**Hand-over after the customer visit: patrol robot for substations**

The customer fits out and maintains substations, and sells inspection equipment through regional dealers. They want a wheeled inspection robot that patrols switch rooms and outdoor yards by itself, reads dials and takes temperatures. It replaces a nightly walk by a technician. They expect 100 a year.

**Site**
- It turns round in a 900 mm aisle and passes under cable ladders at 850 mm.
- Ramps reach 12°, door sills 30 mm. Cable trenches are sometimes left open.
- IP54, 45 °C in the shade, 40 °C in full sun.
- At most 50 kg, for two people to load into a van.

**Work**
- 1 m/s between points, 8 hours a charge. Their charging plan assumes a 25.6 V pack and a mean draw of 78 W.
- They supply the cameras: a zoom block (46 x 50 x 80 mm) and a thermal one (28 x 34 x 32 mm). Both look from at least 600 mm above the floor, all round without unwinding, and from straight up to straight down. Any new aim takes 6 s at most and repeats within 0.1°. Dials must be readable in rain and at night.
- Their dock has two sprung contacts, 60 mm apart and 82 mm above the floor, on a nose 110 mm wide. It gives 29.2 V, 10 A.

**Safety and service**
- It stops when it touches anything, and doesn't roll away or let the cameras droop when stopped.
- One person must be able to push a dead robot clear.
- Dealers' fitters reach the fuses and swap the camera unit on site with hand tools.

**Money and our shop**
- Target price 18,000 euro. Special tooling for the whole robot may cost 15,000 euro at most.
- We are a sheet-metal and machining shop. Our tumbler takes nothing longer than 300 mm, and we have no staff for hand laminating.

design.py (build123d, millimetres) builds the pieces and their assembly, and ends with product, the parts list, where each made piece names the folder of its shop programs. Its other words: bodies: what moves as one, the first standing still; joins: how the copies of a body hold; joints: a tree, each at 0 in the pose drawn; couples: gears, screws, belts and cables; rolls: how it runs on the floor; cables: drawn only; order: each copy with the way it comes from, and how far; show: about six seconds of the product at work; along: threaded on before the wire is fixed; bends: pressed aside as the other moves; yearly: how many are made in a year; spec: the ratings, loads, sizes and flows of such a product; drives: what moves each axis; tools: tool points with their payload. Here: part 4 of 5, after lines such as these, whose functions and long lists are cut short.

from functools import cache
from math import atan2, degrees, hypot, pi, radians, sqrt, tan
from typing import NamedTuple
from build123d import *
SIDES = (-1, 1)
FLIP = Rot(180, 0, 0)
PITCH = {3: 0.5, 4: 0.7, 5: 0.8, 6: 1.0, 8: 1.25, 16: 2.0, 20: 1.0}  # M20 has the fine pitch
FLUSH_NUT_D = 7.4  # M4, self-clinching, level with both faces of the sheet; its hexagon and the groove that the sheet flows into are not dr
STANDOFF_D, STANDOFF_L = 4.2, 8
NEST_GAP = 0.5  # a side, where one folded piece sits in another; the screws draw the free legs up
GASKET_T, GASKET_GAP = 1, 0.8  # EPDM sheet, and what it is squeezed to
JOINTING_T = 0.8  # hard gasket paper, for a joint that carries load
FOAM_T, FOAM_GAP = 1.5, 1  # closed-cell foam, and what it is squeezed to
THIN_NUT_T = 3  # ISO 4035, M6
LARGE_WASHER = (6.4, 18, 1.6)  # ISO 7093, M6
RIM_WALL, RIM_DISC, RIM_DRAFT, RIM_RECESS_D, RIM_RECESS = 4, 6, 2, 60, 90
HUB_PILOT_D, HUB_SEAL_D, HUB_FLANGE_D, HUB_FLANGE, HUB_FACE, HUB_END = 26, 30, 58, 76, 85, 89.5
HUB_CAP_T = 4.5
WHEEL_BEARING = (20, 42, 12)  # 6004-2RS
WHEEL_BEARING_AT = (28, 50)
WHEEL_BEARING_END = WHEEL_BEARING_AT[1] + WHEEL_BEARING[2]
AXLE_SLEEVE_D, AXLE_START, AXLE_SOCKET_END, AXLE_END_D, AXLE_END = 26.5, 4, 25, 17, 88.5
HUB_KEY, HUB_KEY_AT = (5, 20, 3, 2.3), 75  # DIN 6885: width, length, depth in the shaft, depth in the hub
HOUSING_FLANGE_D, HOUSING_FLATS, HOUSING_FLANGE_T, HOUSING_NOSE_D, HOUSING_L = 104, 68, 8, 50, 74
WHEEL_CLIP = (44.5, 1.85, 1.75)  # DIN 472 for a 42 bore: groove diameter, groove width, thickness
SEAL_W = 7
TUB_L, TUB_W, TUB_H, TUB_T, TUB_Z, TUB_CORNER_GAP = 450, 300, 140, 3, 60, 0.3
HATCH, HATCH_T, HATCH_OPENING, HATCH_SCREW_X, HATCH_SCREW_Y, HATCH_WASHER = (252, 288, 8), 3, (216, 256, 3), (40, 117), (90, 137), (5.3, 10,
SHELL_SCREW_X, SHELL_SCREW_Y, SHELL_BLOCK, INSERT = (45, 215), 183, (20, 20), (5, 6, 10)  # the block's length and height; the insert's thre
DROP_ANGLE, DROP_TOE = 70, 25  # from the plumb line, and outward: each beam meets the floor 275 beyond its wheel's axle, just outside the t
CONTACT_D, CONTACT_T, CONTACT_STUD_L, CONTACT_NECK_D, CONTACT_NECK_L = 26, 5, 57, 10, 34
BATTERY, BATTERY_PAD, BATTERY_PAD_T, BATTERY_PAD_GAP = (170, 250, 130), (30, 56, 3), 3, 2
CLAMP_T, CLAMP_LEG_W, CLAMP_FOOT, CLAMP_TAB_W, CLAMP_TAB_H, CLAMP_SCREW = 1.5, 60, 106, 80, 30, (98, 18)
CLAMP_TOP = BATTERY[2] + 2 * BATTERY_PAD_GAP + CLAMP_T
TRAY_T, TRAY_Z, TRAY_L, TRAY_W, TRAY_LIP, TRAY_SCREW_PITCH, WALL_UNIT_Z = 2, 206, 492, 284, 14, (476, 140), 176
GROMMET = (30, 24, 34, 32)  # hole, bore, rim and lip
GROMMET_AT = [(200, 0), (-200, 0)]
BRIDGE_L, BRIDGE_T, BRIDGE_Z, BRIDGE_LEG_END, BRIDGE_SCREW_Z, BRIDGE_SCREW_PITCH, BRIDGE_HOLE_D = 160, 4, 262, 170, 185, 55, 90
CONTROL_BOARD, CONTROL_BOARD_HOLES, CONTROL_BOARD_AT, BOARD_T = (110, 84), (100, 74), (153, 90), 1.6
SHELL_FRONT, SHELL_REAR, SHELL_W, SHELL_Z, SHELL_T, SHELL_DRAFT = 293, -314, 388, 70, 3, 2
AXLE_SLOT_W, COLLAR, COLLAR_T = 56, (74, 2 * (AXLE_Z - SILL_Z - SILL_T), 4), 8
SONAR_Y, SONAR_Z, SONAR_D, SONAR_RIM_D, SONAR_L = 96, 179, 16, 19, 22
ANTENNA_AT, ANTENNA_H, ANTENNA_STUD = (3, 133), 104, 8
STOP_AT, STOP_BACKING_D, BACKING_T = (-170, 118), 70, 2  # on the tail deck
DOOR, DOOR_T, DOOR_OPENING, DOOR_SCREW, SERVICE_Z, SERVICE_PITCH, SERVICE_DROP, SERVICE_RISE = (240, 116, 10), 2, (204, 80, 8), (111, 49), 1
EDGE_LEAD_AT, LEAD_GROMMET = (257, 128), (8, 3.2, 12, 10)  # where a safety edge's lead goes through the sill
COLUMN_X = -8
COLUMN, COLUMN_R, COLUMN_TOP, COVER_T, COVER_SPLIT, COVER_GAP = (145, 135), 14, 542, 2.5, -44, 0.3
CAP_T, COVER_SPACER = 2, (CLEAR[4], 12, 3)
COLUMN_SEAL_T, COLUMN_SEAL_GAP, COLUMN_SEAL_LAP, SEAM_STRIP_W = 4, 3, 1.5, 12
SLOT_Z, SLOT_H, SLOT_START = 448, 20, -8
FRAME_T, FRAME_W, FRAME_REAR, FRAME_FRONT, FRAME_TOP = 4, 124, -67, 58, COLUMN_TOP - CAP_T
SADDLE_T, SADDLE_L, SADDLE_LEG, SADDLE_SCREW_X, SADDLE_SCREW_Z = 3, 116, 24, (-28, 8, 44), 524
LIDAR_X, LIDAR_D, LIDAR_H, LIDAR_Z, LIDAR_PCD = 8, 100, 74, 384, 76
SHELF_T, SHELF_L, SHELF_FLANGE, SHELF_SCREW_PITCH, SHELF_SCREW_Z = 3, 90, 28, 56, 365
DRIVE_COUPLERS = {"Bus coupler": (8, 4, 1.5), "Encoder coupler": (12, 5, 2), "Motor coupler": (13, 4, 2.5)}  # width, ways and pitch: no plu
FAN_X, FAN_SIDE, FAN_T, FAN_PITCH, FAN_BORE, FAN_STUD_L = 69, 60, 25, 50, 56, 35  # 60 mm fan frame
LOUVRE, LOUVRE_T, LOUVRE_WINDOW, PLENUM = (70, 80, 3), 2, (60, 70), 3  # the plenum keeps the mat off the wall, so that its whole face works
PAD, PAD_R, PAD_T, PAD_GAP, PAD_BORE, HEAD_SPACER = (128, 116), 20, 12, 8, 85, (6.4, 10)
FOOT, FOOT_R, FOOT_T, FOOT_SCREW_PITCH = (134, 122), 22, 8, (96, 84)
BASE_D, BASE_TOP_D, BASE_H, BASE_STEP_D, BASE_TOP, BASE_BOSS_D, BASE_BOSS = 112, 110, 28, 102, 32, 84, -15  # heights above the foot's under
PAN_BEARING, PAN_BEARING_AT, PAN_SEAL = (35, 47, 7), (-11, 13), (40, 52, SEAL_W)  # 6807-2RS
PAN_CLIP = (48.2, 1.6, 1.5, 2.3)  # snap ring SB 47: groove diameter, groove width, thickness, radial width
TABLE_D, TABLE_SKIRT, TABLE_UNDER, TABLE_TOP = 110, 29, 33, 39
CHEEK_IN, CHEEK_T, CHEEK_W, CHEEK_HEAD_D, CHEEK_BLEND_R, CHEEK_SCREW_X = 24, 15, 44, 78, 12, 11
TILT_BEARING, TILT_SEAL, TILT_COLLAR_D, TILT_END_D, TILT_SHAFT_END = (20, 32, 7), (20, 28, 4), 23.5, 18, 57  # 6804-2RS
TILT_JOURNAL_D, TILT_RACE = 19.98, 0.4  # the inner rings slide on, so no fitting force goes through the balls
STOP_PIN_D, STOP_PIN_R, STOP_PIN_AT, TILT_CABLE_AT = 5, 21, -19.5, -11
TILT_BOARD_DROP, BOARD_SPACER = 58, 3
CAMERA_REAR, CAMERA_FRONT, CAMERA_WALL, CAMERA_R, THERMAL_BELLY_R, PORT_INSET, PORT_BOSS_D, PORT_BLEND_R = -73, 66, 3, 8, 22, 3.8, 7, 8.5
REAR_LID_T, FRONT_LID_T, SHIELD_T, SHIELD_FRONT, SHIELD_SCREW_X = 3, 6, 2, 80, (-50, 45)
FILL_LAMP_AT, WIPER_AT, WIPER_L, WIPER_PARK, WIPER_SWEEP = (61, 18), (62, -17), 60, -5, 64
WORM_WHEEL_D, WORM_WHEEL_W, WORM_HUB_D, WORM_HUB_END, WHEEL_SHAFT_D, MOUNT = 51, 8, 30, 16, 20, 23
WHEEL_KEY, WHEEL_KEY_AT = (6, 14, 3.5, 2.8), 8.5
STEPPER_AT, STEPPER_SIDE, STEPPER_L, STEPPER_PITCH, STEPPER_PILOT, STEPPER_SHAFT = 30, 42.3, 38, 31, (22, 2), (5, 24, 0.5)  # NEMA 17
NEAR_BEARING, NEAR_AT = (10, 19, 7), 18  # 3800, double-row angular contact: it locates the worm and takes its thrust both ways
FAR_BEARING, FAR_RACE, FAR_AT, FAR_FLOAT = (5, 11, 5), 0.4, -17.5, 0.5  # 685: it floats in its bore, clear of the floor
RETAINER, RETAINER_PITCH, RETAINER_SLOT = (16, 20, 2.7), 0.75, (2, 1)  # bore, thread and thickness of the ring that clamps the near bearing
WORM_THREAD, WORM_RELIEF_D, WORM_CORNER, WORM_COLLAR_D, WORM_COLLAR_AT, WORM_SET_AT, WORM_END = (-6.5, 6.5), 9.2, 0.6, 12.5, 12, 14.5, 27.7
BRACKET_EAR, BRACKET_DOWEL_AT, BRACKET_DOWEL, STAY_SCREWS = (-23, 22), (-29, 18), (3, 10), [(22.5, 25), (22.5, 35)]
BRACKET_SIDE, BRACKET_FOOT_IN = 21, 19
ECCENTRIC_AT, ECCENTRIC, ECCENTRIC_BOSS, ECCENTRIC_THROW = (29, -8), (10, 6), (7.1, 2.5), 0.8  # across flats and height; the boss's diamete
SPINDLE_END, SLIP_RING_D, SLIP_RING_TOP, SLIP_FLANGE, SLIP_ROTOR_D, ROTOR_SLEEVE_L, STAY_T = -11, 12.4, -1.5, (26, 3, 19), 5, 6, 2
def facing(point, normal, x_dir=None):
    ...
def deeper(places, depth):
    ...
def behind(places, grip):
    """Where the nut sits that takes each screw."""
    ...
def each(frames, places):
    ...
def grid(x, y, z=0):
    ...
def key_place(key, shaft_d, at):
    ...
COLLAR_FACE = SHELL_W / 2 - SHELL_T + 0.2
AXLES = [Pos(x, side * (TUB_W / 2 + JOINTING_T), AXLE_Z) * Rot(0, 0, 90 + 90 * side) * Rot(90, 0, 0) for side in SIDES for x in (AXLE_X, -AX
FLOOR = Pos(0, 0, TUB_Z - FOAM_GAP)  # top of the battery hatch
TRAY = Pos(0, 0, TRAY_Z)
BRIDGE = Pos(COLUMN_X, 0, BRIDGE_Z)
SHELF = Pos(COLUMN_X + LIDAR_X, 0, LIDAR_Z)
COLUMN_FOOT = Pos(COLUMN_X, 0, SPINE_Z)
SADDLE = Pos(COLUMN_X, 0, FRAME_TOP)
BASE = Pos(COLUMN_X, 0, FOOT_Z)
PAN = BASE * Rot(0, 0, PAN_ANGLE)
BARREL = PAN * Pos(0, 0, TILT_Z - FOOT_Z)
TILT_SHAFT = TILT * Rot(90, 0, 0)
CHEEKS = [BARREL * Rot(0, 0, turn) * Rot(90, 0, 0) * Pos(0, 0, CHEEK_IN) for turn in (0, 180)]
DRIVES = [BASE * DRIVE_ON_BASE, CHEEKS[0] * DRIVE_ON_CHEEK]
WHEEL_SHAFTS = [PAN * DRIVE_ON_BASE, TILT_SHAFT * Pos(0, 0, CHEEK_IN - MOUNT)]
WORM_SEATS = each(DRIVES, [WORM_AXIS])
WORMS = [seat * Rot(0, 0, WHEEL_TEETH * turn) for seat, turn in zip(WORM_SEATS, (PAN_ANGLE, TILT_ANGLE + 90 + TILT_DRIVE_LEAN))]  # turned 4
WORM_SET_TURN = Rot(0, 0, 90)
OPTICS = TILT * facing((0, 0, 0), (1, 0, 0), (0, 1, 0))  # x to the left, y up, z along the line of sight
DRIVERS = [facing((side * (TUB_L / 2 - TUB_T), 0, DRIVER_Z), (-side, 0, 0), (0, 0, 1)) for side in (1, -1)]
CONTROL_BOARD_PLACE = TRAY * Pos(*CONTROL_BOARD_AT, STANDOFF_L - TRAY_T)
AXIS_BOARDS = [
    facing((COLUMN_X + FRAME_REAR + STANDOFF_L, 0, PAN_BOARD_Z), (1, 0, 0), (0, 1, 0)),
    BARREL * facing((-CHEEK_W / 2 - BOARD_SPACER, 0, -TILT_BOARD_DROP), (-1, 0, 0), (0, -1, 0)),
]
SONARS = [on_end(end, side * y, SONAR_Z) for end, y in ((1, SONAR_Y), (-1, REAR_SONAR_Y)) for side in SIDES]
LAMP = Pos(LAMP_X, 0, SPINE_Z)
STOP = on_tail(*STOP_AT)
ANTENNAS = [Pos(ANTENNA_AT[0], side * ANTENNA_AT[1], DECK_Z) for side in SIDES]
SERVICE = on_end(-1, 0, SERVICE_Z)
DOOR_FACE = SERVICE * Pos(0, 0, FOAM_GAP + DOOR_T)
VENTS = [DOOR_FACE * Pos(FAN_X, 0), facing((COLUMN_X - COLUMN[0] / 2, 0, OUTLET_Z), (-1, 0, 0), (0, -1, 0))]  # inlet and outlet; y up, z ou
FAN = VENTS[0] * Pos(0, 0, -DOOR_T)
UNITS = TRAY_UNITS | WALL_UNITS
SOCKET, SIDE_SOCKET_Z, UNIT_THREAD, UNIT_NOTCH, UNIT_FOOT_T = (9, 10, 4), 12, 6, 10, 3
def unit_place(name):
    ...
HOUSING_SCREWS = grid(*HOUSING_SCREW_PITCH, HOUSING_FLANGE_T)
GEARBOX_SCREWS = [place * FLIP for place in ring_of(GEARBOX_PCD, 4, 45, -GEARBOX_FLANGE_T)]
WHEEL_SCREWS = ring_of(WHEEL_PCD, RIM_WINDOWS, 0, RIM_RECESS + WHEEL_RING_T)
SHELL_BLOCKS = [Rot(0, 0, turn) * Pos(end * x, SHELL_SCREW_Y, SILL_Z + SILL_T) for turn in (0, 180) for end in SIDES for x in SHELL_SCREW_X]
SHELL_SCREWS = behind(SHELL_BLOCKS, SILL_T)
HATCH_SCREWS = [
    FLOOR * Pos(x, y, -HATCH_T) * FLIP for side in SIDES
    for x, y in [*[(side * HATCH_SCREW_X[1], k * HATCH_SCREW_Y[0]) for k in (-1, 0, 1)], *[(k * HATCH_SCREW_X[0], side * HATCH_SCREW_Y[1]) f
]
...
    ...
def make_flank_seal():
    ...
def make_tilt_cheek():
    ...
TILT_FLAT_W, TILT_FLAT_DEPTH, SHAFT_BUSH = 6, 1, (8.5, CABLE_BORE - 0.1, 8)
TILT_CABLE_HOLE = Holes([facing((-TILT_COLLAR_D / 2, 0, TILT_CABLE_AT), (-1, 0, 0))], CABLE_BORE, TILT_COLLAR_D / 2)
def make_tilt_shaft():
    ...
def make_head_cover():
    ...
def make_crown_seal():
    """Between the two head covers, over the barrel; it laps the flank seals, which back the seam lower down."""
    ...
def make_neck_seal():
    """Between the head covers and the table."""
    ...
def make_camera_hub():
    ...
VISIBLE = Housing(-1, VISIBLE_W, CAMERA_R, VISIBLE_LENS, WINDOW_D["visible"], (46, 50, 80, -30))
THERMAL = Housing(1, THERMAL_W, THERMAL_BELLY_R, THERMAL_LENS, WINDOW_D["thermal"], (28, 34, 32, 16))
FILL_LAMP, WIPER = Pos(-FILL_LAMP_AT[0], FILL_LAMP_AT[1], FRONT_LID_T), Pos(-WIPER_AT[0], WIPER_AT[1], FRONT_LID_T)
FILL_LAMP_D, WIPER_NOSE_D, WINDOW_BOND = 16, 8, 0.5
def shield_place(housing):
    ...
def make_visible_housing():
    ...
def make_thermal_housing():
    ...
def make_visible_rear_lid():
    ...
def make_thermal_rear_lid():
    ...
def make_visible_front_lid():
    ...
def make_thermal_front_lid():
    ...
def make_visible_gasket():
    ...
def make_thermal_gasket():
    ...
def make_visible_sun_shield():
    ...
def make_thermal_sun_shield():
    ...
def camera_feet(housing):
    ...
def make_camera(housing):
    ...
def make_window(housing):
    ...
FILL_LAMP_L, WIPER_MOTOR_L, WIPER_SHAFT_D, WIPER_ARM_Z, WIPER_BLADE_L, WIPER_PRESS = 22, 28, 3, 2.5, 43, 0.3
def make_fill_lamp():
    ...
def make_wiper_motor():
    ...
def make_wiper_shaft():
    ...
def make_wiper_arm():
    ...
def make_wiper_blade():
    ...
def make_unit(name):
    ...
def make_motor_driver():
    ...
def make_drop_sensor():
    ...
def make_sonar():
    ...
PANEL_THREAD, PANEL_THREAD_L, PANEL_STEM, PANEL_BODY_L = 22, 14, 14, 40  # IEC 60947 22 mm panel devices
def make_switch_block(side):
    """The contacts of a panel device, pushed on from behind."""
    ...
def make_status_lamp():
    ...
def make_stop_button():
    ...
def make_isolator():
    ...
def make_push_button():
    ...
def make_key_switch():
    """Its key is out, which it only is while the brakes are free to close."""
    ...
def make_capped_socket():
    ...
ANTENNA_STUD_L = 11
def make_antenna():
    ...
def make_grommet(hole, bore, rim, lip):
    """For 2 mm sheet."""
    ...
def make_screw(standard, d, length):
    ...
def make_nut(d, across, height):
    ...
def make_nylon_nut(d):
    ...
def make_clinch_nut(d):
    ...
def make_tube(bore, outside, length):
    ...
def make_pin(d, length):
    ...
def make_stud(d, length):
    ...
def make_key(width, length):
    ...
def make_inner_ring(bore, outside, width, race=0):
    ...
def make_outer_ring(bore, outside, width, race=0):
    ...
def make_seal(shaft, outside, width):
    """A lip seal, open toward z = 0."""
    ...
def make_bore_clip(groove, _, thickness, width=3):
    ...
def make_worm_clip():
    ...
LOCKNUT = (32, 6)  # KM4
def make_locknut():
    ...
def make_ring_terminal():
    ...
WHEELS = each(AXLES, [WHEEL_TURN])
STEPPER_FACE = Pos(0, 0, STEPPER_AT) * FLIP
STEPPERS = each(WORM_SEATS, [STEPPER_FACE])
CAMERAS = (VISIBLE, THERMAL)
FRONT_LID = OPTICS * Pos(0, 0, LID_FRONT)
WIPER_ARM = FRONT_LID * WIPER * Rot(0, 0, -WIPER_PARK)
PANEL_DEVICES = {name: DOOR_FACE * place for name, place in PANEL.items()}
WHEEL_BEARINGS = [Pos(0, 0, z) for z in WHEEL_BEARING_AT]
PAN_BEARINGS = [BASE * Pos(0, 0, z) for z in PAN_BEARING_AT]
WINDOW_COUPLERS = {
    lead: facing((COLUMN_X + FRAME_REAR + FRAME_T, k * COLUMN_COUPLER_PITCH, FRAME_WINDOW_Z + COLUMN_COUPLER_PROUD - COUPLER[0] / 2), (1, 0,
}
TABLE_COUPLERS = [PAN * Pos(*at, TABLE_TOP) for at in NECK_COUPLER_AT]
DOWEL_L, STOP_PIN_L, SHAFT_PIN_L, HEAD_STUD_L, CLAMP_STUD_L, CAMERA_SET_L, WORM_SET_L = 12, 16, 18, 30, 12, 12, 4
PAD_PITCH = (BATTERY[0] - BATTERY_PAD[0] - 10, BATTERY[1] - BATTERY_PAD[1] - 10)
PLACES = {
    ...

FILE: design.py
    "Battery": [FLOOR * Pos(0, 0, BATTERY_PAD_GAP)], "Battery clamp": [FLOOR],
    "Battery pad": each([FLOOR], grid(*PAD_PITCH) + [Pos(side * PAD_PITCH[0] / 2, 0, CLAMP_TOP - CLAMP_T - BATTERY_PAD_T) for side in SIDES]),
    "Battery hatch": [FLOOR], "Hatch gasket": [FLOOR], "Hatch washer": deeper(HATCH_SCREWS, HATCH_T + FOAM_GAP), "Clamp stud": deeper(CLAMP_NUTS, CLAMP_T + HATCH_T), "Clamp nut": CLAMP_NUTS,
    "Hatch catch": CATCHES, "Catch spacer": deeper(CATCHES, HATCH_T + FOAM_GAP),
    "Motor driver": DRIVERS, "Electronics tray": [TRAY], "Grommet": [TRAY * Pos(*at) for at in GROMMET_AT], "Control board": [CONTROL_BOARD_PLACE], "Axis board": AXIS_BOARDS,
    **{name: [unit_place(name)] for name in UNITS},
    "Deck bridge": [BRIDGE], "Column frame": [BRIDGE], "Lidar shelf": [SHELF], "Lidar": [SHELF], "Column cover": [COLUMN_FOOT], "Column back": [COLUMN_FOOT],
    "Column seal": deeper([SADDLE], COLUMN_SEAL_T), "Deck seal": [COLUMN_FOOT], "Column collar": [COLUMN_FOOT],
    "Seam strip": [facing((COLUMN_X + COVER_SPLIT, side * (COLUMN[1] / 2 - COVER_T), sum(SEAM_STRIP_Z) / 2), (0, -side, 0), (1, 0, 0)) for side in SIDES],
    "Slot liner": [Pos(COLUMN_X, 0, SLOT_Z)], "Lidar seal": [Pos(COLUMN_X + LIDAR_X, 0, SLOT_Z)], "Cover spacer": COVER_SEATS, "Column cap": [SADDLE], "Head saddle": [SADDLE],
    "Column coupler": [WINDOW_COUPLERS["visible camera"], WINDOW_COUPLERS["thermal camera"]], "Motor coupler": [WINDOW_COUPLERS["motor"]], "Encoder coupler": [WINDOW_COUPLERS["encoder"]],
    "Bus coupler": [WINDOW_COUPLERS["bus out"], TABLE_COUPLERS[0]],
    "Shell": [Pos(0, 0, 0)], "Panel backing": deeper([SERVICE], SHELL_T), "Service door": [DOOR_FACE], "Door gasket": deeper([DOOR_FACE], DOOR_T), "Door washer": deeper(DOOR_SCREWS, DOOR_T + FOAM_GAP),
    **{name: [place] for name, place in PANEL_DEVICES.items()}, "Stop button": [STOP], "Stop backing": deeper([STOP], SHELL_T), "Status lamp": [LAMP],
    "Panel nut": behind(PANEL_DEVICES.values(), DOOR_T) + behind([STOP], SHELL_T + BACKING_T) + behind([LAMP], SHELL_T),
    "Antenna": ANTENNAS, "Antenna nut": behind(ANTENNAS, SHELL_T), "Sonar": SONARS, "Sonar nut": behind(SONARS, SHELL_T),
    "Stop contacts": [STOP], "Isolator contacts": [PANEL_DEVICES["Isolator"]], "Shell block": SHELL_BLOCKS, "Shell insert": behind(SHELL_BLOCKS, 0),
    # cooling
    "Cooling fan": [FAN], "Fan stud": FAN_STUDS, "Fan nut": FAN_NUTS, "Louvre": VENTS, "Filter mat": deeper(VENTS, -PLENUM),
    # running gear
    "Bearing housing": AXLES, "Housing gasket": deeper(AXLES, JOINTING_T), "Gearmotor": AXLES, "Gearmotor shaft": WHEELS, "Axle": WHEELS,
    "Wheel bearing outer": each(AXLES, WHEEL_BEARINGS), "Wheel bearing inner": each(AXLES, WHEEL_BEARINGS), "Axle spacer": deeper(AXLES, -WHEEL_BEARING_AT[0] - WHEEL_BEARING[2]),
    "Bearing spacer": deeper(AXLES, -WHEEL_BEARING_AT[0] - WHEEL_BEARING[2]), "Axle collar": deeper(AXLES, TUB_W / 2 + JOINTING_T - COLLAR_FACE + COLLAR_T),
    "Wheel circlip": deeper(AXLES, -WHEEL_BEARING_END), "Wheel seal": deeper(AXLES, SEAL_W + 0.5 - HOUSING_L), "Hub key": each(WHEELS, [key_place(HUB_KEY, AXLE_END_D, HUB_KEY_AT)]),
    "Hub": WHEELS, "Hub cap": deeper(WHEELS, -HUB_END), "Rim": WHEELS, "Tyre": WHEELS, "Wheel ring": deeper(WHEELS, -RIM_RECESS),
    # pan axis
    "Head pad": deeper([BASE], PAD_GAP), "Head spacer": deeper(each([BASE], FOOT_NUTS), FOOT_T + PAD_GAP),
    "Head base": [BASE], "Pan bearing outer": PAN_BEARINGS, "Pan bearing inner": PAN_BEARINGS, "Pan spacer": deeper(PAN_BEARINGS[:1], -PAN_BEARING[2]),
    "Spindle spacer": deeper(PAN_BEARINGS[:1], -PAN_BEARING[2]), "Rotor sleeve": DRIVES[:1], "Neck coupler": TABLE_COUPLERS[1:],
    "Pan snap ring": deeper([BASE], -PAN_CLIP_AT), "Pan seal": deeper([BASE], SEAL_W - BASE_TOP), "Pan spindle": [PAN], "Thrust washer": deeper([PAN], -BASE_BOSS), "Pan table": [PAN],
    "Locknut": behind(WHEEL_SHAFTS[:1], WORM_WHEEL_W / 2), "Slip ring": DRIVES[:1], "Slip ring rotor": DRIVES[:1], "Slip ring stay": deeper(DRIVES[:1], BRACKET_SIDE + STAY_T),
    "Slip ring nut": behind(each(DRIVES[:1], SLIP_RING_FEET), SLIP_FLANGE[1]),
    # worm drives: pan, then tilt
    "Worm bracket": DRIVES, "Worm": WORMS, "Worm wheel": WHEEL_SHAFTS, "Wheel key": each(WHEEL_SHAFTS, [key_place(WHEEL_KEY, WHEEL_SHAFT_D, WHEEL_KEY_AT)]),
    "Stepper": [STEPPERS[0] * Rot(0, 0, 180), STEPPERS[1]], "Stepper shaft": each(WORMS, [WORM_SET_TURN * STEPPER_FACE]),
    "Eccentric": each(DRIVES, [ECCENTRIC_SEAT]), "Bearing retainer": deeper(WORM_SEATS, -WORM_CLIP_AT), "Worm snap ring": deeper(WORMS, -WORM_CLIP_AT), "Bracket dowel": deeper(each(DRIVES, BRACKET_DOWELS), BRACKET_DOWEL[1]),
    "Near bearing outer": deeper(WORMS, -NEAR_AT), "Near bearing inner": deeper(WORMS, -NEAR_AT), "Far bearing outer": deeper(WORMS, -FAR_AT), "Far bearing inner": deeper(WORMS, -FAR_AT),
    "Worm set screw": each(WORMS, [WORM_SET_TURN * facing((STEPPER_SHAFT[0] / 2 - STEPPER_SHAFT[2] + WORM_SET_L, 0, WORM_SET_AT), (1, 0, 0))]), "Encoder ring": WHEEL_SHAFTS, "Encoder reader": DRIVES,
    # tilt axis
    "Tilt cheek": CHEEKS, "Tilt bearing outer": CHEEKS, "Tilt bearing inner": CHEEKS, "Tilt seal": deeper(CHEEKS, -TILT_BEARING[2] - 2), "Tilt shaft": [TILT_SHAFT],
    "Shaft bush": deeper(each([TILT_SHAFT], TILT_CABLE_HOLE.places), SHAFT_BUSH[2] - 1),
    "Cheek dowel": deeper(each(CHEEKS, [CHEEK_DOWEL]), DOWEL_L / 2), "Stop pin": deeper(each(CHEEKS[1:], STOP_PINS), STOP_PIN_L / 2),
    "Stop finger": deeper([TILT_SHAFT * SHAFT_PIN], TILT_COLLAR_D / 2 + SHAFT_PIN_L - STOP_PIN_R - STOP_PIN_D / 2), "Board spacer": deeper(AXIS_BOARD_SCREWS[4:], BOARD_T + BOARD_SPACER),
    "Head cover": [BARREL, BARREL * Rot(0, 0, 180)], "Flank seal": deeper(CHEEKS, FOAM_GAP - CHEEK_T), "Camera hub": CAMERA_HUBS,
    "Crown seal": [BARREL * facing((FOAM_GAP / 2 - FOAM_T, 0, 0), (1, 0, 0), (0, 1, 0))], "Neck seal": deeper([PAN], -TABLE_TOP),
    "Camera set screw": each(CAMERA_HUBS, [facing((TILT_FLAT_DEPTH - TILT_END_D / 2 - CAMERA_SET_L, 0, CAMERA_SET_AT), (-1, 0, 0))]),
    **{f"{kind} {piece}": places for kind, housing in zip(("Visible", "Thermal"), CAMERAS) for piece, places in {
        "housing": [OPTICS], "camera": [OPTICS], "front lid": [FRONT_LID], "rear lid": deeper([OPTICS], -LID_REAR), "sun shield": [shield_place(housing)],
        "gasket": [OPTICS * Pos(0, 0, z) for z in (CAMERA_FRONT, CAMERA_REAR - GASKET_T)], "window": [FRONT_LID * housing.axis * Pos(0, 0, FRONT_LID_T)]}.items()},
    "Fill lamp": [FRONT_LID * FILL_LAMP], "Wiper motor": [FRONT_LID * WIPER], "Wiper shaft": [WIPER_ARM], "Wiper arm": [WIPER_ARM], "Wiper blade": [WIPER_ARM],

    # pressed into sheet
    "Housing nut": behind(each(AXLES, HOUSING_SCREWS), HOUSING_FLANGE_T + JOINTING_T + TUB_T), "Bridge nut": behind(BRIDGE_SCREWS, BRIDGE_T + NEST_GAP + TUB_T), "Apron nut": behind(APRON_SEATS, TUB_T),
    "Hatch nut": behind(HATCH_SCREWS + CATCHES, HATCH_T + FOAM_GAP + TUB_T), "Case nut": behind(CASE_SCREWS, UNIT_FOOT_T + TRAY_T), "Tray nut": behind(TRAY_SCREWS, TUB_T + TRAY_T),
    "Unit nut": behind(UNIT_SCREWS, UNIT_FOOT_T + TUB_T), "Door nut": behind(DOOR_SCREWS, DOOR_T + FOAM_GAP + SHELL_T + BACKING_T),
    "Frame nut": behind(FRAME_SCREWS, FRAME_T + BRIDGE_T), "Shelf nut": behind(SHELF_SCREWS, FRAME_T + NEST_GAP + SHELF_T), "Saddle nut": behind(SADDLE_SCREWS, FRAME_T + NEST_GAP),
    "Standoff": deeper(CONTROL_BOARD_SCREWS + AXIS_BOARD_SCREWS[:4], BOARD_T + STANDOFF_L), "Head stud": deeper(each([BASE], FOOT_NUTS), FOOT_T + PAD_GAP + CAP_T + SADDLE_T), "Head nut": each([BASE], FOOT_NUTS),
}
# The bearing retainers and the screws on the wheels, the drives and the head take medium threadlocker, and those through an outer wall thread sealant; neither is drawn
SCREWS = {
    "Housing screw": ("ISO4762", 6, 16, each(AXLES, HOUSING_SCREWS)),
    "Gearbox screw": ("ISO4762", 5, 16, each(AXLES, GEARBOX_SCREWS)),
    "Wheel screw": ("ISO7380", 6, 16, each(WHEELS, WHEEL_SCREWS)),
    "Axle screw": ("ISO10642", 6, 20, deeper(WHEELS, -HUB_END - HUB_CAP_T)),
    "Shell screw": ("ISO7380", 5, 12, SHELL_SCREWS),
    "Apron screw": ("ISO7380", 6, 12, APRON_SCREWS),
    "Grip screw": ("ISO7380", 5, 10, GRIP_SCREWS),
    "Drop sensor screw": ("ISO7380", 3, 6, DROP_SCREWS),
    "Block screw": ("ISO7380", 5, 16, BLOCK_SCREWS),
    "Hatch screw": ("ISO7380", 5, 10, HATCH_SCREWS),
    "Driver screw": ("ISO7380", 4, 8, DRIVER_SCREWS),
    "Tray screw": ("ISO7380", 5, 8, TRAY_SCREWS),
    "Unit screw": ("ISO4762", 4, 10, UNIT_SCREWS),
    "Catch screw": ("ISO7380", 5, 16, CATCH_SCREWS),
    "Door screw": ("ISO7380", 5, 16, DOOR_SCREWS),
    "Board screw": ("ISO4762", 3, 8, CONTROL_BOARD_SCREWS + AXIS_BOARD_SCREWS[:4]),
    "Bridge screw": ("ISO4762", 6, 12, BRIDGE_SCREWS),
    "Frame screw": ("ISO4762", 6, 12, FRAME_SCREWS),
    "Shelf screw": ("ISO10642", 4, 10, SHELF_SCREWS),
    "Saddle screw": ("ISO7380", 4, 8, SADDLE_SCREWS),
    "Lidar screw": ("ISO4762", 4, 10, deeper(each([SHELF], LIDAR_FEET), -SHELF_T)),
    "Column screw": ("ISO7380", 4, 10, COVER_SCREWS),
    "Case screw": ("ISO4762", 4, 8, CASE_SCREWS),
    "Bracket screw": ("ISO4762", 4, 12, each(DRIVES, BRACKET_SCREWS)),
    "Eccentric screw": ("ISO4762", 5, 18, deeper(PLACES["Eccentric"], -ECCENTRIC[1])),
    "Stepper screw": ("ISO4762", 3, 8, each(DRIVES, STEPPER_SCREWS)),
    "Reader screw": ("ISO4762", 3, 14, each(DRIVES, READER_SCREWS)),
    "Stay screw": ("ISO7380", 3, 8, each(DRIVES[:1], STAY_PLACES)),
    "Slip ring screw": ("ISO7380", 3, 10, each(DRIVES[:1], SLIP_RING_SCREWS)),
    "Spindle screw": ("ISO4762", 4, 10, each([PAN], SPINDLE_SCREWS)),
    "Cheek screw": ("ISO4762", 5, 16, CHEEK_SCREWS),
    "Tilt board screw": ("ISO4762", 3, 10, AXIS_BOARD_SCREWS[4:]),
    "Head cover screw": ("ISO7380", 3, 8, each(CHEEKS, CHEEK_COVER_SCREWS)),
    "Camera hub screw": ("ISO10642", 4, 12, each(CAMERA_HUBS, CAMERA_HUB_SCREWS)),
    "Camera screw": ("ISO7380", 4, 8, each([OPTICS], VISIBLE.camera_screws + THERMAL.camera_screws)),
    "Front lid screw": ("ISO7380", 3, 14, each([OPTICS], VISIBLE.front_screws + THERMAL.front_screws)),
    "Rear lid screw": ("ISO7380", 3, 12, each([OPTICS], VISIBLE.rear_screws + THERMAL.rear_screws)),
    "Shield screw": ("ISO7380", 3, 5, each([OPTICS], VISIBLE.shield_screws + THERMAL.shield_screws)),
}
PLACES |= {name: screw[3] for name, screw in SCREWS.items()}


def placed(name, piece=None):
    piece = make_screw(*SCREWS[name][:3]) if piece is None else piece
    return [place * piece for place in PLACES[name]]


if __name__ == "__main__":
    assembly = Compound(children=[
        *placed("Chassis tub", make_chassis_tub()),  # Chassis tub
        *placed("Corner plug", make_corner_plug()),  # Corner plug
        *placed("Sill", make_sill()),  # Sill
        *placed("Sill tape", make_sill_tape()),  # Sill tape
        *placed("Block tape", make_block_tape()),  # Block tape
        *placed("Block collar", make_block_collar()),  # Block collar
        *placed("Bumper beam", make_bumper_beam()),  # Bumper beam
        *placed("Safety edge", make_safety_edge()),  # Safety edge
        *placed("Rear plate", make_rear_plate()),  # Rear plate
        *placed("Rear edge", make_rear_edge()),  # Rear edge
        *placed("Lifting grip", make_lifting_grip()),  # Lifting grip
        *placed("Contact block", make_contact_block()),  # Contact block
        *placed("Charge contact", make_charge_contact()),  # Charge contact
        *placed("Ring terminal", make_ring_terminal()),  # Ring terminal
        *placed("Contact washer", make_tube(*LARGE_WASHER)),  # Contact washer
        *placed("Contact back nut", make_nut(6, 10, THIN_NUT_T)),  # Contact back nut
        *placed("Contact nut", make_nylon_nut(6)),  # Contact nut
        *placed("Drop sensor", make_drop_sensor()),  # Drop sensor
        *placed("Battery", make_battery()),  # Battery
        *placed("Battery clamp", make_battery_clamp()),  # Battery clamp
        *placed("Battery pad", make_battery_pad()),  # Battery pad
        *placed("Battery hatch", make_battery_hatch()),  # Battery hatch
        *placed("Hatch gasket", make_hatch_gasket()),  # Hatch gasket
        *placed("Hatch washer", make_tube(*HATCH_WASHER)),  # Hatch washer
        *placed("Hatch catch", make_hatch_catch()),  # Hatch catch
        *placed("Catch spacer", make_tube(*HATCH_WASHER[:2], HATCH_T + FOAM_GAP)),  # Catch spacer
        *placed("Motor driver", make_motor_driver()),  # Motor driver
        *placed("Electronics tray", make_electronics_tray()),  # Electronics tray
        *placed("Grommet", make_grommet(*GROMMET)),  # Grommet
        *placed("Lead grommet", make_grommet(*LEAD_GROMMET)),  # Lead grommet
        *placed("Control board", make_control_board()),  # Control board
        *placed("Axis board", make_axis_board()),  # Axis board
        *placed("Computer", make_unit("Computer")),  # Computer
        *placed("Radio", make_unit("Radio")),  # Radio
        *placed("Charge relay", make_unit("Charge relay")),  # Charge relay
        *placed("Ethernet switch", make_unit("Ethernet switch")),  # Ethernet switch
        *placed("Distribution block", make_unit("Distribution block")),  # Distribution block
        *placed("Safety relay", make_unit("Safety relay")),  # Safety relay
        *placed("Inertial unit", make_unit("Inertial unit")),  # Inertial unit
        *placed("Converter 12 V", make_unit("Converter 12 V")),  # Converter 12 V
        *placed("Converter 24 V", make_unit("Converter 24 V")),  # Converter 24 V
        *placed("Contactor", make_unit("Contactor")),  # Contactor
        *placed("Fuse holder", make_unit("Fuse holder")),  # Fuse holder
        *placed("Battery socket", make_unit("Battery socket")),  # Battery socket
        *placed("Deck bridge", make_deck_bridge()),  # Deck bridge
        *placed("Column frame", make_column_frame()),  # Column frame
        *placed("Lidar shelf", make_lidar_shelf()),  # Lidar shelf
        *placed("Lidar", make_lidar()),  # Lidar
        *placed("Column cover", make_column_cover()),  # Column cover
        *placed("Column back", make_column_back()),  # Column back
        *placed("Slot liner", make_slot_liner()),  # Slot liner
        *placed("Lidar seal", make_lidar_seal()),  # Lidar seal
        *placed("Column coupler", make_coupler()),  # Column coupler
        *placed("Bus coupler", make_coupler(DRIVE_COUPLERS["Bus coupler"][0])),  # Bus coupler
        *placed("Encoder coupler", make_coupler(DRIVE_COUPLERS["Encoder coupler"][0])),  # Encoder coupler
        *placed("Motor coupler", make_coupler(DRIVE_COUPLERS["Motor coupler"][0])),  # Motor coupler
        *placed("Head saddle", make_head_saddle()),  # Head saddle
        *placed("Cover spacer", make_cover_spacer()),  # Cover spacer
        *placed("Column cap", make_column_cap()),  # Column cap
        *placed("Column seal", make_column_seal()),  # Column seal
        *placed("Deck seal", make_deck_seal()),  # Deck seal
        *placed("Column collar", make_column_collar()),  # Column collar
        *placed("Seam strip", make_seam_strip()),  # Seam strip
        *placed("Shell", make_shell()),  # Shell
        *placed("Shell block", make_shell_block()),  # Shell block
        *placed("Panel backing", make_panel_backing()),  # Panel backing
        *placed("Service door", make_service_door()),  # Service door
        *placed("Door gasket", make_door_gasket()),  # Door gasket
        *placed("Door washer", make_tube(*HATCH_WASHER)),  # Door washer
        *placed("Cooling fan", make_cooling_fan()),  # Cooling fan
        *placed("Louvre", make_louvre()),  # Louvre
        *placed("Filter mat", make_filter_mat()),  # Filter mat
        *placed("Reset button", make_push_button()),  # Reset button
        *placed("Brake release", make_key_switch()),  # Brake release
        *placed("Stop backing", make_stop_backing()),  # Stop backing
        *placed("Stop button", make_stop_button()),  # Stop button
        *placed("Stop contacts", make_switch_block(30)),  # Stop contacts
        *placed("Isolator", make_isolator()),  # Isolator
        *placed("Isolator contacts", make_switch_block(40)),  # Isolator contacts
        *placed("Service socket", make_capped_socket()),  # Service socket
        *placed("Rescue socket", make_capped_socket()),  # Rescue socket
        *placed("Status lamp", make_status_lamp()),  # Status lamp
        *placed("Panel nut", make_nut(PANEL_THREAD, 27, 4)),  # Panel nut
        *placed("Antenna", make_antenna()),  # Antenna
        *placed("Antenna nut", make_nut(ANTENNA_STUD, 13, 4)),  # Antenna nut
        *placed("Sonar", make_sonar()),  # Sonar
        *placed("Sonar nut", make_nut(SONAR_D, 22, 4)),  # Sonar nut
        *placed("Shell insert", make_tube(*INSERT[:2], -INSERT[2])),  # Shell insert
        *placed("Bearing housing", make_bearing_housing()),  # Bearing housing
        *placed("Housing gasket", make_housing_gasket()),  # Housing gasket
        *placed("Gearmotor", make_gearmotor()),  # Gearmotor
        *placed("Gearmotor shaft", make_gearmotor_shaft()),  # Gearmotor shaft
        *placed("Axle", make_axle()),  # Axle
        *placed("Wheel bearing outer", make_outer_ring(*WHEEL_BEARING)),  # Wheel bearing outer
        *placed("Wheel bearing inner", make_inner_ring(*WHEEL_BEARING)),  # Wheel bearing inner
        *placed("Axle spacer", make_axle_spacer()),  # Axle spacer
        *placed("Bearing spacer", make_bearing_spacer()),  # Bearing spacer
        *placed("Axle collar", make_axle_collar()),  # Axle collar
        *placed("Wheel circlip", make_bore_clip(*WHEEL_CLIP)),  # Wheel circlip
        *placed("Wheel seal", make_seal(HUB_SEAL_D, WHEEL_BEARING[1], SEAL_W)),  # Wheel seal
        *placed("Hub key", make_key(*HUB_KEY[:2])),  # Hub key
        *placed("Hub", make_hub()),  # Hub
        *placed("Hub cap", make_hub_cap()),  # Hub cap
        *placed("Rim", make_rim()),  # Rim
        *placed("Tyre", make_tyre()),  # Tyre
        *placed("Wheel ring", make_wheel_ring()),  # Wheel ring
        *placed("Head pad", make_head_pad()),  # Head pad
        *placed("Head spacer", make_tube(*HEAD_SPACER, PAD_GAP)),  # Head spacer
        *placed("Head base", make_head_base()),  # Head base
        *placed("Pan bearing outer", make_outer_ring(*PAN_BEARING)),  # Pan bearing outer
        *placed("Pan bearing inner", make_inner_ring(*PAN_BEARING)),  # Pan bearing inner
        *placed("Pan spacer", make_pan_spacer()),  # Pan spacer
        *placed("Spindle spacer", make_spindle_spacer()),  # Spindle spacer
        *placed("Pan snap ring", make_bore_clip(*PAN_CLIP)),  # Pan snap ring
        *placed("Pan seal", make_seal(*PAN_SEAL)),  # Pan seal
        *placed("Pan spindle", make_pan_spindle()),  # Pan spindle
        *placed("Thrust washer", make_thrust_washer()),  # Thrust washer
        *placed("Pan table", make_pan_table()),  # Pan table
        *placed("Locknut", make_locknut()),  # Locknut
        *placed("Slip ring", make_slip_ring()),  # Slip ring
        *placed("Slip ring rotor", make_slip_ring_rotor()),  # Slip ring rotor
        *placed("Rotor sleeve", make_rotor_sleeve()),  # Rotor sleeve
        *placed("Neck coupler", make_coupler()),  # Neck coupler
        *placed("Slip ring stay", make_slip_ring_stay()),  # Slip ring stay
        *placed("Slip ring nut", make_nylon_nut(3)),  # Slip ring nut
        *placed("Worm bracket", make_worm_bracket()),  # Worm bracket
        *placed("Worm", make_worm()),  # Worm
        *placed("Worm wheel", make_worm_wheel()),  # Worm wheel
        *placed("Wheel key", make_key(*WHEEL_KEY[:2])),  # Wheel key
        *placed("Stepper", make_stepper()),  # Stepper
        *placed("Stepper shaft", make_stepper_shaft()),  # Stepper shaft
        *placed("Bearing retainer", make_bearing_retainer()),  # Bearing retainer
        *placed("Eccentric", make_eccentric()),  # Eccentric
        *placed("Worm snap ring", make_worm_clip()),  # Worm snap ring
        *placed("Bracket dowel", make_pin(*BRACKET_DOWEL)),  # Bracket dowel
        *placed("Near bearing outer", make_outer_ring(*NEAR_BEARING)),  # Near bearing outer
        *placed("Near bearing inner", make_inner_ring(*NEAR_BEARING)),  # Near bearing inner
        *placed("Far bearing outer", make_outer_ring(*FAR_BEARING, FAR_RACE)),  # Far bearing outer
        *placed("Far bearing inner", make_inner_ring(*FAR_BEARING, FAR_RACE)),  # Far bearing inner
        *placed("Worm set screw", make_screw("ISO4026", 3, WORM_SET_L)),  # Worm set screw
        *placed("Encoder ring", make_encoder_ring()),  # Encoder ring
        *placed("Encoder reader", make_encoder_reader()),  # Encoder reader
        *placed("Tilt cheek", make_tilt_cheek()),  # Tilt cheek
        *placed("Tilt bearing outer", make_outer_ring(*TILT_BEARING, TILT_RACE)),  # Tilt bearing outer
        *placed("Tilt bearing inner", make_inner_ring(*TILT_BEARING, TILT_RACE)),  # Tilt bearing inner
        *placed("Tilt seal", make_seal(TILT_JOURNAL_D, *TILT_SEAL[1:])),  # Tilt seal
        *placed("Tilt shaft", make_tilt_shaft()),  # Tilt shaft
        *placed("Shaft bush", make_tube(*SHAFT_BUSH)),  # Shaft bush
        *placed("Cheek dowel", make_pin(DOWEL_D, DOWEL_L)),  # Cheek dowel
        *placed("Stop pin", make_pin(STOP_PIN_D, STOP_PIN_L)),  # Stop pin
        *placed("Stop finger", make_pin(STOP_PIN_D, SHAFT_PIN_L)),  # Stop finger
        *placed("Board spacer", make_tube(3.2, 6, BOARD_SPACER)),  # Board spacer
        *placed("Head cover", make_head_cover()),  # Head cover
        *placed("Crown seal", make_crown_seal()),  # Crown seal
        *placed("Flank seal", make_flank_seal()),  # Flank seal
        *placed("Neck seal", make_neck_seal()),  # Neck seal
        *placed("Camera hub", make_camera_hub()),  # Camera hub
        *placed("Camera set screw", make_screw("ISO4026", 5, CAMERA_SET_L)),  # Camera set screw
        *placed("Visible housing", make_visible_housing()),  # Visible housing
        *placed("Visible camera", make_camera(VISIBLE)),  # Visible camera
        *placed("Visible front lid", make_visible_front_lid()),  # Visible front lid
        *placed("Visible rear lid", make_visible_rear_lid()),  # Visible rear lid
        *placed("Visible sun shield", make_visible_sun_shield()),  # Visible sun shield
        *placed("Visible gasket", make_visible_gasket()),  # Visible gasket
        *placed("Visible window", make_window(VISIBLE)),  # Visible window
        *placed("Thermal housing", make_thermal_housing()),  # Thermal housing
        *placed("Thermal camera", make_camera(THERMAL)),  # Thermal camera
        *placed("Thermal front lid", make_thermal_front_lid()),  # Thermal front lid
        *placed("Thermal rear lid", make_thermal_rear_lid()),  # Thermal rear lid
        *placed("Thermal sun shield", make_thermal_sun_shield()),  # Thermal sun shield
        *placed("Thermal gasket", make_thermal_gasket()),  # Thermal gasket
        *placed("Thermal window", make_window(THERMAL)),  # Thermal window
        *placed("Fill lamp", make_fill_lamp()),  # Fill lamp
        *placed("Wiper motor", make_wiper_motor()),  # Wiper motor
        *placed("Wiper shaft", make_wiper_shaft()),  # Wiper shaft
        *placed("Wiper arm", make_wiper_arm()),  # Wiper arm
        *placed("Wiper blade", make_wiper_blade()),  # Wiper blade
        *placed("Housing nut", make_clinch_nut(6)),  # Housing nut
        *placed("Bridge nut", make_clinch_nut(6)),  # Bridge nut
        *placed("Apron nut", make_clinch_nut(6)),  # Apron nut
        *placed("Frame nut", make_clinch_nut(6)),  # Frame nut
        *placed("Hatch nut", make_clinch_nut(5)),  # Hatch nut
        *placed("Case nut", make_clinch_nut(4)),  # Case nut
        *placed("Tray nut", make_clinch_nut(5)),  # Tray nut
        *placed("Unit nut", make_clinch_nut(4)),  # Unit nut
        *placed("Door nut", make_clinch_nut(5)),  # Door nut
        *placed("Shelf nut", make_clinch_nut(4)),  # Shelf nut
        *placed("Saddle nut", make_tube(4, FLUSH_NUT_D, SADDLE_T)),  # Saddle nut
        *placed("Standoff", make_tube(3, STANDOFF_D, STANDOFF_L)),  # Standoff
        *placed("Head stud", make_stud(6, HEAD_STUD_L)),  # Head stud
        *placed("Head nut", make_nylon_nut(6)),  # Head nut
        *placed("Clamp stud", make_stud(5, CLAMP_STUD_L)),  # Clamp stud
        *placed("Clamp nut", make_nylon_nut(5)),  # Clamp nut
        *placed("Fan stud", make_stud(4, FAN_STUD_L)),  # Fan stud
        *placed("Fan nut", make_nylon_nut(4)),  # Fan nut
        *placed("Housing screw"),  # Housing screw
        *placed("Gearbox screw"),  # Gearbox screw
        *placed("Wheel screw"),  # Wheel screw
        *placed("Axle screw"),  # Axle screw
        *placed("Shell screw"),  # Shell screw
        *placed("Apron screw"),  # Apron screw
        *placed("Grip screw"),  # Grip screw
        *placed("Drop sensor screw"),  # Drop sensor screw
        *placed("Block screw"),  # Block screw
        *placed("Hatch screw"),  # Hatch screw
        *placed("Driver screw"),  # Driver screw
        *placed("Tray screw"),  # Tray screw
        *placed("Unit screw"),  # Unit screw
        *placed("Catch screw"),  # Catch screw
        *placed("Door screw"),  # Door screw
        *placed("Board screw"),  # Board screw
        *placed("Bridge screw"),  # Bridge screw
        *placed("Frame screw"),  # Frame screw
        *placed("Shelf screw"),  # Shelf screw
        *placed("Saddle screw"),  # Saddle screw
        *placed("Lidar screw"),  # Lidar screw
        *placed("Column screw"),  # Column screw
        *placed("Case screw"),  # Case screw
        *placed("Bracket screw"),  # Bracket screw
        *placed("Eccentric screw"),  # Eccentric screw
        *placed("Stepper screw"),  # Stepper screw
        *placed("Reader screw"),  # Reader screw
        *placed("Stay screw"),  # Stay screw
        *placed("Slip ring screw"),  # Slip ring screw
        *placed("Spindle screw"),  # Spindle screw
        *placed("Cheek screw"),  # Cheek screw
        *placed("Tilt board screw"),  # Tilt board screw
        *placed("Head cover screw"),  # Head cover screw
        *placed("Camera hub screw"),  # Camera hub screw
        *placed("Camera screw"),  # Camera screw
        *placed("Front lid screw"),  # Front lid screw
        *placed("Rear lid screw"),  # Rear lid screw
        *placed("Shield screw"),  # Shield screw
    ])


# ================================================================ the product
def copies(name, which=None):
    return [f"{name}-{k + 1}" for k in (range(len(PLACES[name])) if which is None else which)]


def share(name, k, of):
    """The k-th of so many equal shares of a piece's copies."""
    count = len(PLACES[name]) // of
    return range(k * count, (k + 1) * count)


def shares(names, k, of):
    return [copy for name in names for copy in copies(name, share(name, k, of))]


def xyz(vector):
    return [round(v, 4) for v in Vector(vector)]


def way(place, direction=(0, 0, 1)):
    return xyz((place * Pos(direction)).position - place.position)


def spot(place, *point):
    return (place * Pos(*point)).position if point else place.position


def made(material, finish, **words):
    return {"material": material, "finish": finish, **words}


def bought(name, material, finish, grams, **words):
    return {"bought": name, "material": material, "finish": finish, "grams": grams, **words}


def threads(places, d, depth, male=False, pitch=None):
    return [{"male": male, "d": d, "pitch": pitch or PITCH[d], "from": xyz(place.position), "to": xyz(spot(place, 0, 0, -depth))} for place in places]


def cased(what, finish, grams):
    return bought(what, "aluminium and plastic case", finish, grams)


WHITE, BLACK, SHEET, BAR, STAINLESS = "#f2f1e8 paint", "black paint", "aluminium 5052-H32", "aluminium 6061-T6", "stainless steel 303"
PANEL_NECK = threads([Pos(0, 0, 0)], PANEL_THREAD, PANEL_THREAD_L, male=True, pitch=1.5)
GEARMOTOR = "brushless planetary gear motor 60 mm, 24 V 100 W, 30:1, 100 rpm, 8.5 N m, spring brake, Hall sensors and 1024-line encoder"
STEPPER = "hybrid stepper motor 42 x 38 with side socket, NEMA 17 face, D shaft 5, 1.2 A, 0.42 N m"
ENCODER = "absolute magnetic encoder ring and reader 34, bore 20, 14 bit, 5 V"
SLIP_RING = "capsule slip ring 12.4 mm, 12 ways, 2 A, for 100 Mbit Ethernet, with plugs on its leads"
WIPER_MOTOR = "wiper servo gear motor 16 mm, 5 V 1 W, 0.15 N m"
PAN_BEARING_NAME = "thin section ball bearing 6807-2RS, 35 x 47 x 7"
NEAR_BEARING_NAME = "double-row angular contact ball bearing 3800-2RS, 10 x 19 x 7, C0 1.4 kN"

MADE = {
    "Chassis tub": made(SHEET, BLACK), "Corner plug": made("foam", "black foam"), "Sill": made(SHEET, BLACK), "Bumper beam": made(SHEET, BLACK), "Rear plate": made(SHEET, BLACK), "Lifting grip": made(BAR, "black anodised aluminium"),
    "Contact block": made("acetal (POM)", "black plastic"), "Charge contact": made("brass C360", "nickel", threads=threads([Pos(0, 0, CONTACT_THREAD_L - CONTACT_STUD_L)], 6, CONTACT_THREAD_L, male=True)),
    "Battery clamp": made(SHEET, "aluminium"), "Battery pad": made("foam", "black foam"),
    "Electronics tray": made(SHEET, "aluminium"), "Control board": made("FR4", "green plastic"), "Axis board": made("FR4", "green plastic"),
    "Deck bridge": made(SHEET, "aluminium"), "Column frame": made(SHEET, BLACK), "Lidar shelf": made(SHEET, BLACK), "Head saddle": made(SHEET, "aluminium"),
    "Column cover": made("ABS", WHITE), "Column back": made("ABS", WHITE), "Cover spacer": made("ABS", "white plastic"), "Column cap": made(SHEET, WHITE),
    "Slot liner": made("PA12", "black plastic"), "Column seal": made("foam", "black foam"), "Head pad": made("foam", "black foam"), "Seam strip": made("foam", "black foam"),

    "Shell": made("ABS", WHITE), "Shell block": made("ABS", "white plastic"), "Panel backing": made(SHEET, "aluminium"),
    "Service door": made(SHEET, WHITE), "Door gasket": made("foam", "black foam"), "Stop backing": made(SHEET, "aluminium"), "Hatch catch": made("stainless steel 304", "stainless steel"),
    "Battery hatch": made(SHEET, BLACK), "Hatch gasket": made("foam", "black foam"), "Crown seal": made("foam", "white foam"), "Neck seal": made("foam", "white foam"),
    "Flank seal": made("foam", "white foam"),
    "Housing gasket": made("card", "dark grey card"),  # oil- and waterproof gasket paper
    "Bearing housing": made(BAR, "black anodised aluminium"), "Axle": made("alloy steel 42CrMo4", "blackened steel"),
    "Bearing spacer": made(BAR, "aluminium"), "Axle collar": made("foam", "black foam"), "Axle spacer": made(STAINLESS, "stainless steel"), "Hub": made(STAINLESS, "stainless steel"), "Hub cap": made(BAR, "white paint"),
    "Rim": made("aluminium A356", "white paint", inside="dark grey paint"), "Wheel ring": made("stainless steel 304", "grey paint"),
    "Head base": made(BAR, WHITE), "Pan spacer": made(BAR, "aluminium"), "Pan spindle": made(STAINLESS, "stainless steel"), "Thrust washer": made(STAINLESS, "stainless steel"),
    "Spindle spacer": made(STAINLESS, "stainless steel"), "Pan table": made(BAR, WHITE), "Slip ring stay": made(SHEET, "aluminium"),
    "Worm bracket": made(BAR, "aluminium", threads=threads(BRACKET_THREAD.places, RETAINER[1], BRACKET_THREAD.depth, pitch=RETAINER_PITCH)), "Worm": made("alloy steel 42CrMo4", "steel"),
    "Bearing retainer": made(STAINLESS, "stainless steel", threads=threads([FLIP], *RETAINER[1:], male=True, pitch=RETAINER_PITCH)),
    "Tilt cheek": made(BAR, "aluminium"), "Tilt shaft": made(STAINLESS, "stainless steel"), "Head cover": made("PA12", WHITE), "Camera hub": made(BAR, "aluminium"),
    **{f"{kind} {piece}": words for kind in ("Visible", "Thermal") for piece, words in {
        "housing": made(BAR, WHITE), "front lid": made(BAR, WHITE), "rear lid": made(SHEET, WHITE), "sun shield": made(SHEET, "white paint"),
        "gasket": made("rubber EPDM", "light grey rubber")}.items()},
    "Column collar": made("PA12", "black plastic"), "Deck seal": made("foam", "black foam"), "Louvre": made("PA12", WHITE),
    "Filter mat": made("felt", "white felt"),  # open polyester fleece, filter class G3
}
BOUGHT = {
    "Safety edge": bought("self-adhesive safety edge 22 x 15 with end caps, 8k2", "rubber EPDM", "black rubber", 150),
    "Rear edge": bought("self-adhesive safety edge 22 x 15 with end caps, four-wire", "rubber EPDM", "black rubber", 35),
    **{name: bought("self-adhesive closed-cell foam tape 3 x 1.5", "foam", "black foam", grams) for name, grams in (("Sill tape", 2), ("Block tape", 0.2))},
    "Block collar": bought("self-adhesive closed-cell foam tape 12 x 4", "foam", "black foam", 1),
    "Lidar seal": bought("self-adhesive closed-cell foam tape 4 x 3", "foam", "black foam", 0.5),
    "Ring terminal": bought("ring terminal M6, 2.5 mm2", "copper", "tin", 2), "Contact washer": bought("large washer ISO7093 M6, 18 x 1.6", "stainless steel 304", "stainless steel", 2.8),
    "Drop sensor": bought(f"time-of-flight drop sensor with {DROP_ANGLE} degree optics, 5 V, IP67", "PC", "black plastic", 20, threads=threads(DROP_FEET, 3, UNIT_THREAD)),
    "Battery": bought("LiFePO4 battery pack 25.6 V 30 Ah with protection board, thermistor, coulomb counter on CAN, and blind-mate plug", "steel case", "#23508c paint", 7500),
    "Motor driver": bought("dual brushless motor driver 24 V, 2 x 15 A, CAN, direction enables, two brake outputs with a release input", "aluminium case", "dark grey paint", 330, threads=threads(DRIVER_FEET, 4, UNIT_THREAD)),
    "Grommet": bought("push-in cable bush, bore 24, for a 30 mm hole in 2 mm sheet", "rubber EPDM", "black rubber", 3),
    "Lead grommet": bought("push-in cable bush, bore 3.2, for an 8 mm hole in 2 mm sheet", "rubber EPDM", "black rubber", 0.5),
    "Computer": cased("fanless computer 12 V 20 W, for air up to 60 C", "dark grey paint", 800),
    "Cooling fan": cased("axial fan 60 x 60 x 25, 12 V 3 W, 55 m3/h, 100 Pa, IP55, aluminium frame, with guard and keyed socket", BLACK, 110),
    "Radio": cased("wireless bridge 12 V 4 W, two antenna ports", "aluminium", 110),
    "Charge relay": cased("voltage-sensing charge relay 15 A, fed from the dock side, 29 V 1.2 W, with blocking diode and signal contact", "black plastic", 70),
    "Ethernet switch": cased("Ethernet switch 6 ports, two with PoE, 12 V 3 W", "#2a4a7a paint", 130),
    "Distribution block": cased("blade fuse block 60 A with two plus bars and a common minus bar", "grey plastic", 150),
    "Safety relay": cased("configurable safety relay 24 V 3 W: two-channel stop input, two 8k2 edge inputs, monitored reset, four outputs", "yellow plastic", 160),
    "Inertial unit": cased("inertial measurement unit 5 V 0.5 W", "orange paint", 35),
    "Converter 12 V": cased("DC converter 18-36 V to 12 V 60 W", "aluminium", 150),
    "Converter 24 V": cased("DC converter 18-36 V to 24 V 50 W", "aluminium", 130),
    "Contactor": cased("DC contactor 50 A with mirror contact, coil 24 V 2 W", "black plastic", 140),
    "Fuse holder": cased("two-way fuse holder with 40 A MIDI fuse for the battery and 15 A blade fuse for the charge lead", "red plastic", 40),
    "Battery socket": cased("floating blind-mate battery socket, two poles of 60 A and three signal pins", "black plastic", 45),
    "Lidar": bought("scanning lidar 905 nm, 12 V 6 W, Ethernet, IP67", "aluminium and PC", "black plastic", 520, threads=threads(LIDAR_FEET, 4, 8)),
    "Stop button": bought("sealed emergency stop mushroom, M22 neck, latching, IP65", "PA6", "red plastic", 35, threads=PANEL_NECK),
    "Stop contacts": bought("contact block for a 22 mm mushroom, 2 NC, 24 V 3 A", "PA6", "grey plastic", 20),
    "Isolator": bought("sealed handle of the battery isolator, M22 neck, IP65", "PA6", "black plastic", 25, threads=PANEL_NECK),
    "Isolator contacts": bought("switch body of the battery isolator, 50 A", "PA6", "grey plastic", 70),
    "Reset button": bought("sealed push button, M22 neck, 1 NO, 24 V 1 A, IP65", "PA6", "blue plastic", 25, threads=PANEL_NECK),
    "Brake release": bought("sealed key switch, M22 neck, 3 positions, maintained, 2 NO and 1 NC, 24 V 3 A, IP65", "PA6", "black plastic", 60, threads=PANEL_NECK),
    "Rescue socket": bought("keyed two-pole panel socket 22 mm with cap, 24 V 5 A, IP67", "PA6", "black plastic", 25, threads=PANEL_NECK),
    "Service socket": bought("RJ45 panel socket 22 mm with cap, IP67", "PA6", "black plastic", 25, threads=PANEL_NECK),
    "Status lamp": bought("signal lamp 22 mm, green LED, 24 V 0.5 W", "PC", "#4cc46a plastic", 30, threads=PANEL_NECK),
    "Panel nut": bought("hex lock nut M22x1.5", "PA6", "black plastic", 2, threads=threads([FLIP], PANEL_THREAD, 4, pitch=1.5)),
    "Antenna": bought("bulkhead whip antenna 2.4 and 5 GHz, 104 mm", "TPE", "black plastic", 14, threads=threads([Pos(0, 0, 0)], ANTENNA_STUD, ANTENNA_STUD_L, male=True)),
    "Antenna nut": {"bought": "ISO4035 M8"}, "Contact back nut": {"bought": "ISO4035 M6"}, "Hatch washer": {"bought": "ISO7089 M5"}, "Door washer": {"bought": "ISO7089 M5"},
    "Catch spacer": bought("spacer sleeve 5.3 x 10 x 4", STAINLESS, "stainless steel", 2),
    **{f"{name} nut": {"bought": f"ISO10511 M{d}"} for name, d in {"Contact": 6, "Head": 6, "Clamp": 5, "Fan": 4, "Slip ring": 3}.items()},
    "Sonar": bought("ultrasonic distance sensor M16, 5 V, IP67", "PBT-GF30", "grey plastic", 9, threads=threads([Pos(0, 0, 0)], SONAR_D, SONAR_L, male=True, pitch=1)),
    "Sonar nut": bought("hex lock nut M16x1", "PA6", "black plastic", 1, threads=threads([FLIP], SONAR_D, 4, pitch=1)),
    "Shell insert": {"bought": f"INSERT M{INSERT[0]}x{INSERT[2]}"}, "Head spacer": bought("spacer sleeve 6.4 x 10 x 8", BAR, "black anodised aluminium", 1),
    "Gearmotor": bought(GEARMOTOR, "steel and aluminium", "dark grey paint", 1530), "Gearmotor shaft": bought(GEARMOTOR, "steel C45", "steel", 70),
    "Wheel circlip": bought("bore circlip DIN 472 42 x 1.75", "spring steel", "blackened steel", 5, flexible=True),
    "Wheel seal": bought("rotary shaft seal 30 x 42 x 7, type AS", "rubber NBR", "black rubber", 9),
    "Hub key": bought("parallel key DIN6885 A 5 x 5 x 20", "steel C45", "steel", 4), "Wheel key": bought("parallel key DIN6885 A 6 x 6 x 14", "steel C45", "steel", 4),
    "Tyre": bought("puncture-proof cellular tyre 210 x 48 for a 142 mm rim", "rubber NR", "black rubber", 560),
    "Pan bearing outer": bought(PAN_BEARING_NAME, "bearing steel 100Cr6", "steel", 18), "Pan bearing inner": bought(PAN_BEARING_NAME, "bearing steel 100Cr6", "steel", 11),
    "Pan snap ring": bought("bore snap ring SB 47 x 1.5", "spring steel", "blackened steel", 4, flexible=True),
    "Pan seal": bought("rotary shaft seal 40 x 52 x 7, type AS", "rubber NBR", "black rubber", 12), "Tilt seal": bought("rotary shaft seal 20 x 28 x 4", "rubber NBR", "black rubber", 2),
    "Locknut": bought("bearing locknut KM4, M20x1, self-locking", "steel C45", "zinc steel", 20, threads=threads([FLIP], WHEEL_SHAFT_D, LOCKNUT[1], pitch=1)),
    "Slip ring": bought(SLIP_RING, "PA6", "black plastic", 12), "Slip ring rotor": bought(SLIP_RING, "PA6", "black plastic", 3),
    "Rotor sleeve": bought("silicone sleeve 4.8 x 10.4 x 6", "silicone", "grey rubber", 0.5),
    **{name: bought("in-line plug and socket, 4 ways, 1.25 pitch, keyed, 1.5 A, on an adhesive foot", "PA6", "white plastic", 0.6) for name in ("Neck coupler", "Column coupler")},
    **{name: bought(f"in-line plug and socket, {ways} ways, {pitch} pitch, keyed, 2 A, on an adhesive foot", "PA6", "white plastic", 1) for name, (_, ways, pitch) in DRIVE_COUPLERS.items()},
    "Near bearing outer": bought(NEAR_BEARING_NAME, "bearing steel 100Cr6", "steel", 5), "Near bearing inner": bought(NEAR_BEARING_NAME, "bearing steel 100Cr6", "steel", 3),
    "Worm snap ring": bought("shaft snap ring SW 10 x 0.8", "spring steel", "blackened steel", 0.3, flexible=True),
    "Stepper": bought(STEPPER, "laminated steel", BLACK, 272, threads=threads(STEPPER_FEET, 3, 5)), "Stepper shaft": bought(STEPPER, STAINLESS, "ground steel", 8),
    "Worm wheel": bought("throated worm wheel, module 1, 48 teeth, for a right-hand single-start worm 12, bore 20 with keyway", "phosphor bronze", "bronze", 150),
    "Eccentric": bought("eccentric spacer M5 x 6, 10 across flats, throw 0.8", STAINLESS, "stainless steel", 3.5), "Bracket dowel": {"bought": "ISO2338 {}x{}".format(*BRACKET_DOWEL)},
    "Worm set screw": {"bought": f"ISO4026 M3x{WORM_SET_L}"}, "Camera set screw": {"bought": f"ISO4026 M5x{CAMERA_SET_L}"},
    "Encoder ring": bought(ENCODER, "mild steel S235", "blackened steel", 28), "Encoder reader": bought(ENCODER, "PBT-GF30", "black plastic", 5),
    "Cheek dowel": {"bought": f"ISO2338 {DOWEL_D}x{DOWEL_L}"},
    **{name: bought(f"hardened dowel pin ISO 8734, {STOP_PIN_D} x {length}", "bearing steel 100Cr6", "ground steel", 2.6) for name, length in (("Stop pin", STOP_PIN_L), ("Stop finger", SHAFT_PIN_L))},
    "Shaft bush": bought("cable bush 8.5 x 9.9 x 8", "PA6", "black plastic", 0.1), "Board spacer": bought("spacer sleeve 3.2 x 6 x 3", "PA6", "white plastic", 0.1),
    "Visible camera": bought("zoom block network camera 30x, 1080p, PoE 5 W", "aluminium and glass", "dark grey paint", 290, threads=threads(camera_feet(VISIBLE), 4, UNIT_THREAD)),
    "Thermal camera": bought("thermal network camera 384 x 288, 19 mm lens, PoE 2 W", "aluminium and germanium", "dark grey paint", 110, threads=threads(camera_feet(THERMAL), 4, UNIT_THREAD)),
    "Visible window": bought("coated glass window 46 x 2", "glass", "clear", 8),
    "Thermal window": bought("coated germanium window 38 x 2", "germanium", "#2c2c38 plastic", 12),  # dark to the eye, clear to the camera from 8 to 14 microns
    "Fill lamp": bought("LED spot lamp 16 mm, 24 V 1 W", "aluminium and PC", "#fff6d8 plastic", 10),
    "Wiper motor": bought(WIPER_MOTOR, "steel", "steel", 24, threads=threads([Pos(0, 0, 0)], WIPER_NOSE_D, FRONT_LID_T, male=True)), "Wiper shaft": bought(WIPER_MOTOR, STAINLESS, "steel", 1),
    "Wiper arm": bought(f"wiper arm {WIPER_L} mm", "stainless steel 304", "black paint", 3), "Wiper blade": bought(f"wiper blade {WIPER_BLADE_L} mm", "rubber EPDM", "black rubber", 0.2),
    **{f"{name} bearing {ring}": {"bought": f"BEARING {size}"} for name, size in {"Wheel": 6004, "Tilt": 6804, "Far": 685}.items() for ring in ("outer", "inner")},
    **{f"{name} nut": {"bought": f"CLINCH M{d}"} for name, d in {"Housing": 6, "Bridge": 6, "Apron": 6, "Frame": 6, "Hatch": 5, "Tray": 5, "Door": 5, "Shelf": 4, "Case": 4, "Unit": 4}.items()},
    "Saddle nut": bought("flush self-clinching nut M4", STAINLESS, "stainless steel", 0.8, threads=threads([FLIP], 4, SADDLE_T)),
    "Standoff": {"bought": f"STANDOFF M3x{STANDOFF_L}"}, "Head stud": {"bought": f"STUD M6x{HEAD_STUD_L}"}, "Clamp stud": {"bought": f"STUD M5x{CLAMP_STUD_L}"}, "Fan stud": {"bought": f"STUD M4x{FAN_STUD_L}"},
    **{name: {"bought": f"{standard} M{d}x{length}", "finish": "blackened steel" if name == "Wheel screw" else "stainless steel"} for name, (standard, d, length, _) in SCREWS.items()},
}

WHEEL_PIECES = ["Gearmotor shaft", "Axle", "Wheel bearing inner", "Axle spacer", "Hub key", "Hub", "Hub cap", "Axle screw", "Rim", "Tyre", "Wheel ring", "Wheel screw"]
WORM_PIECES = ["Worm", "Stepper shaft", "Near bearing inner", "Far bearing inner", "Worm snap ring", "Worm set screw"]
WHEEL_SHAFT_PIECES = ["Worm wheel", "Wheel key", "Encoder ring"]
DRIVE_PIECES = ["Worm bracket", "Stepper", "Bearing retainer", "Near bearing outer", "Far bearing outer", "Encoder reader", "Bracket dowel", "Bracket screw", "Eccentric", "Eccentric screw",
                "Stepper screw", "Reader screw", "Axis board", "Bus coupler"]
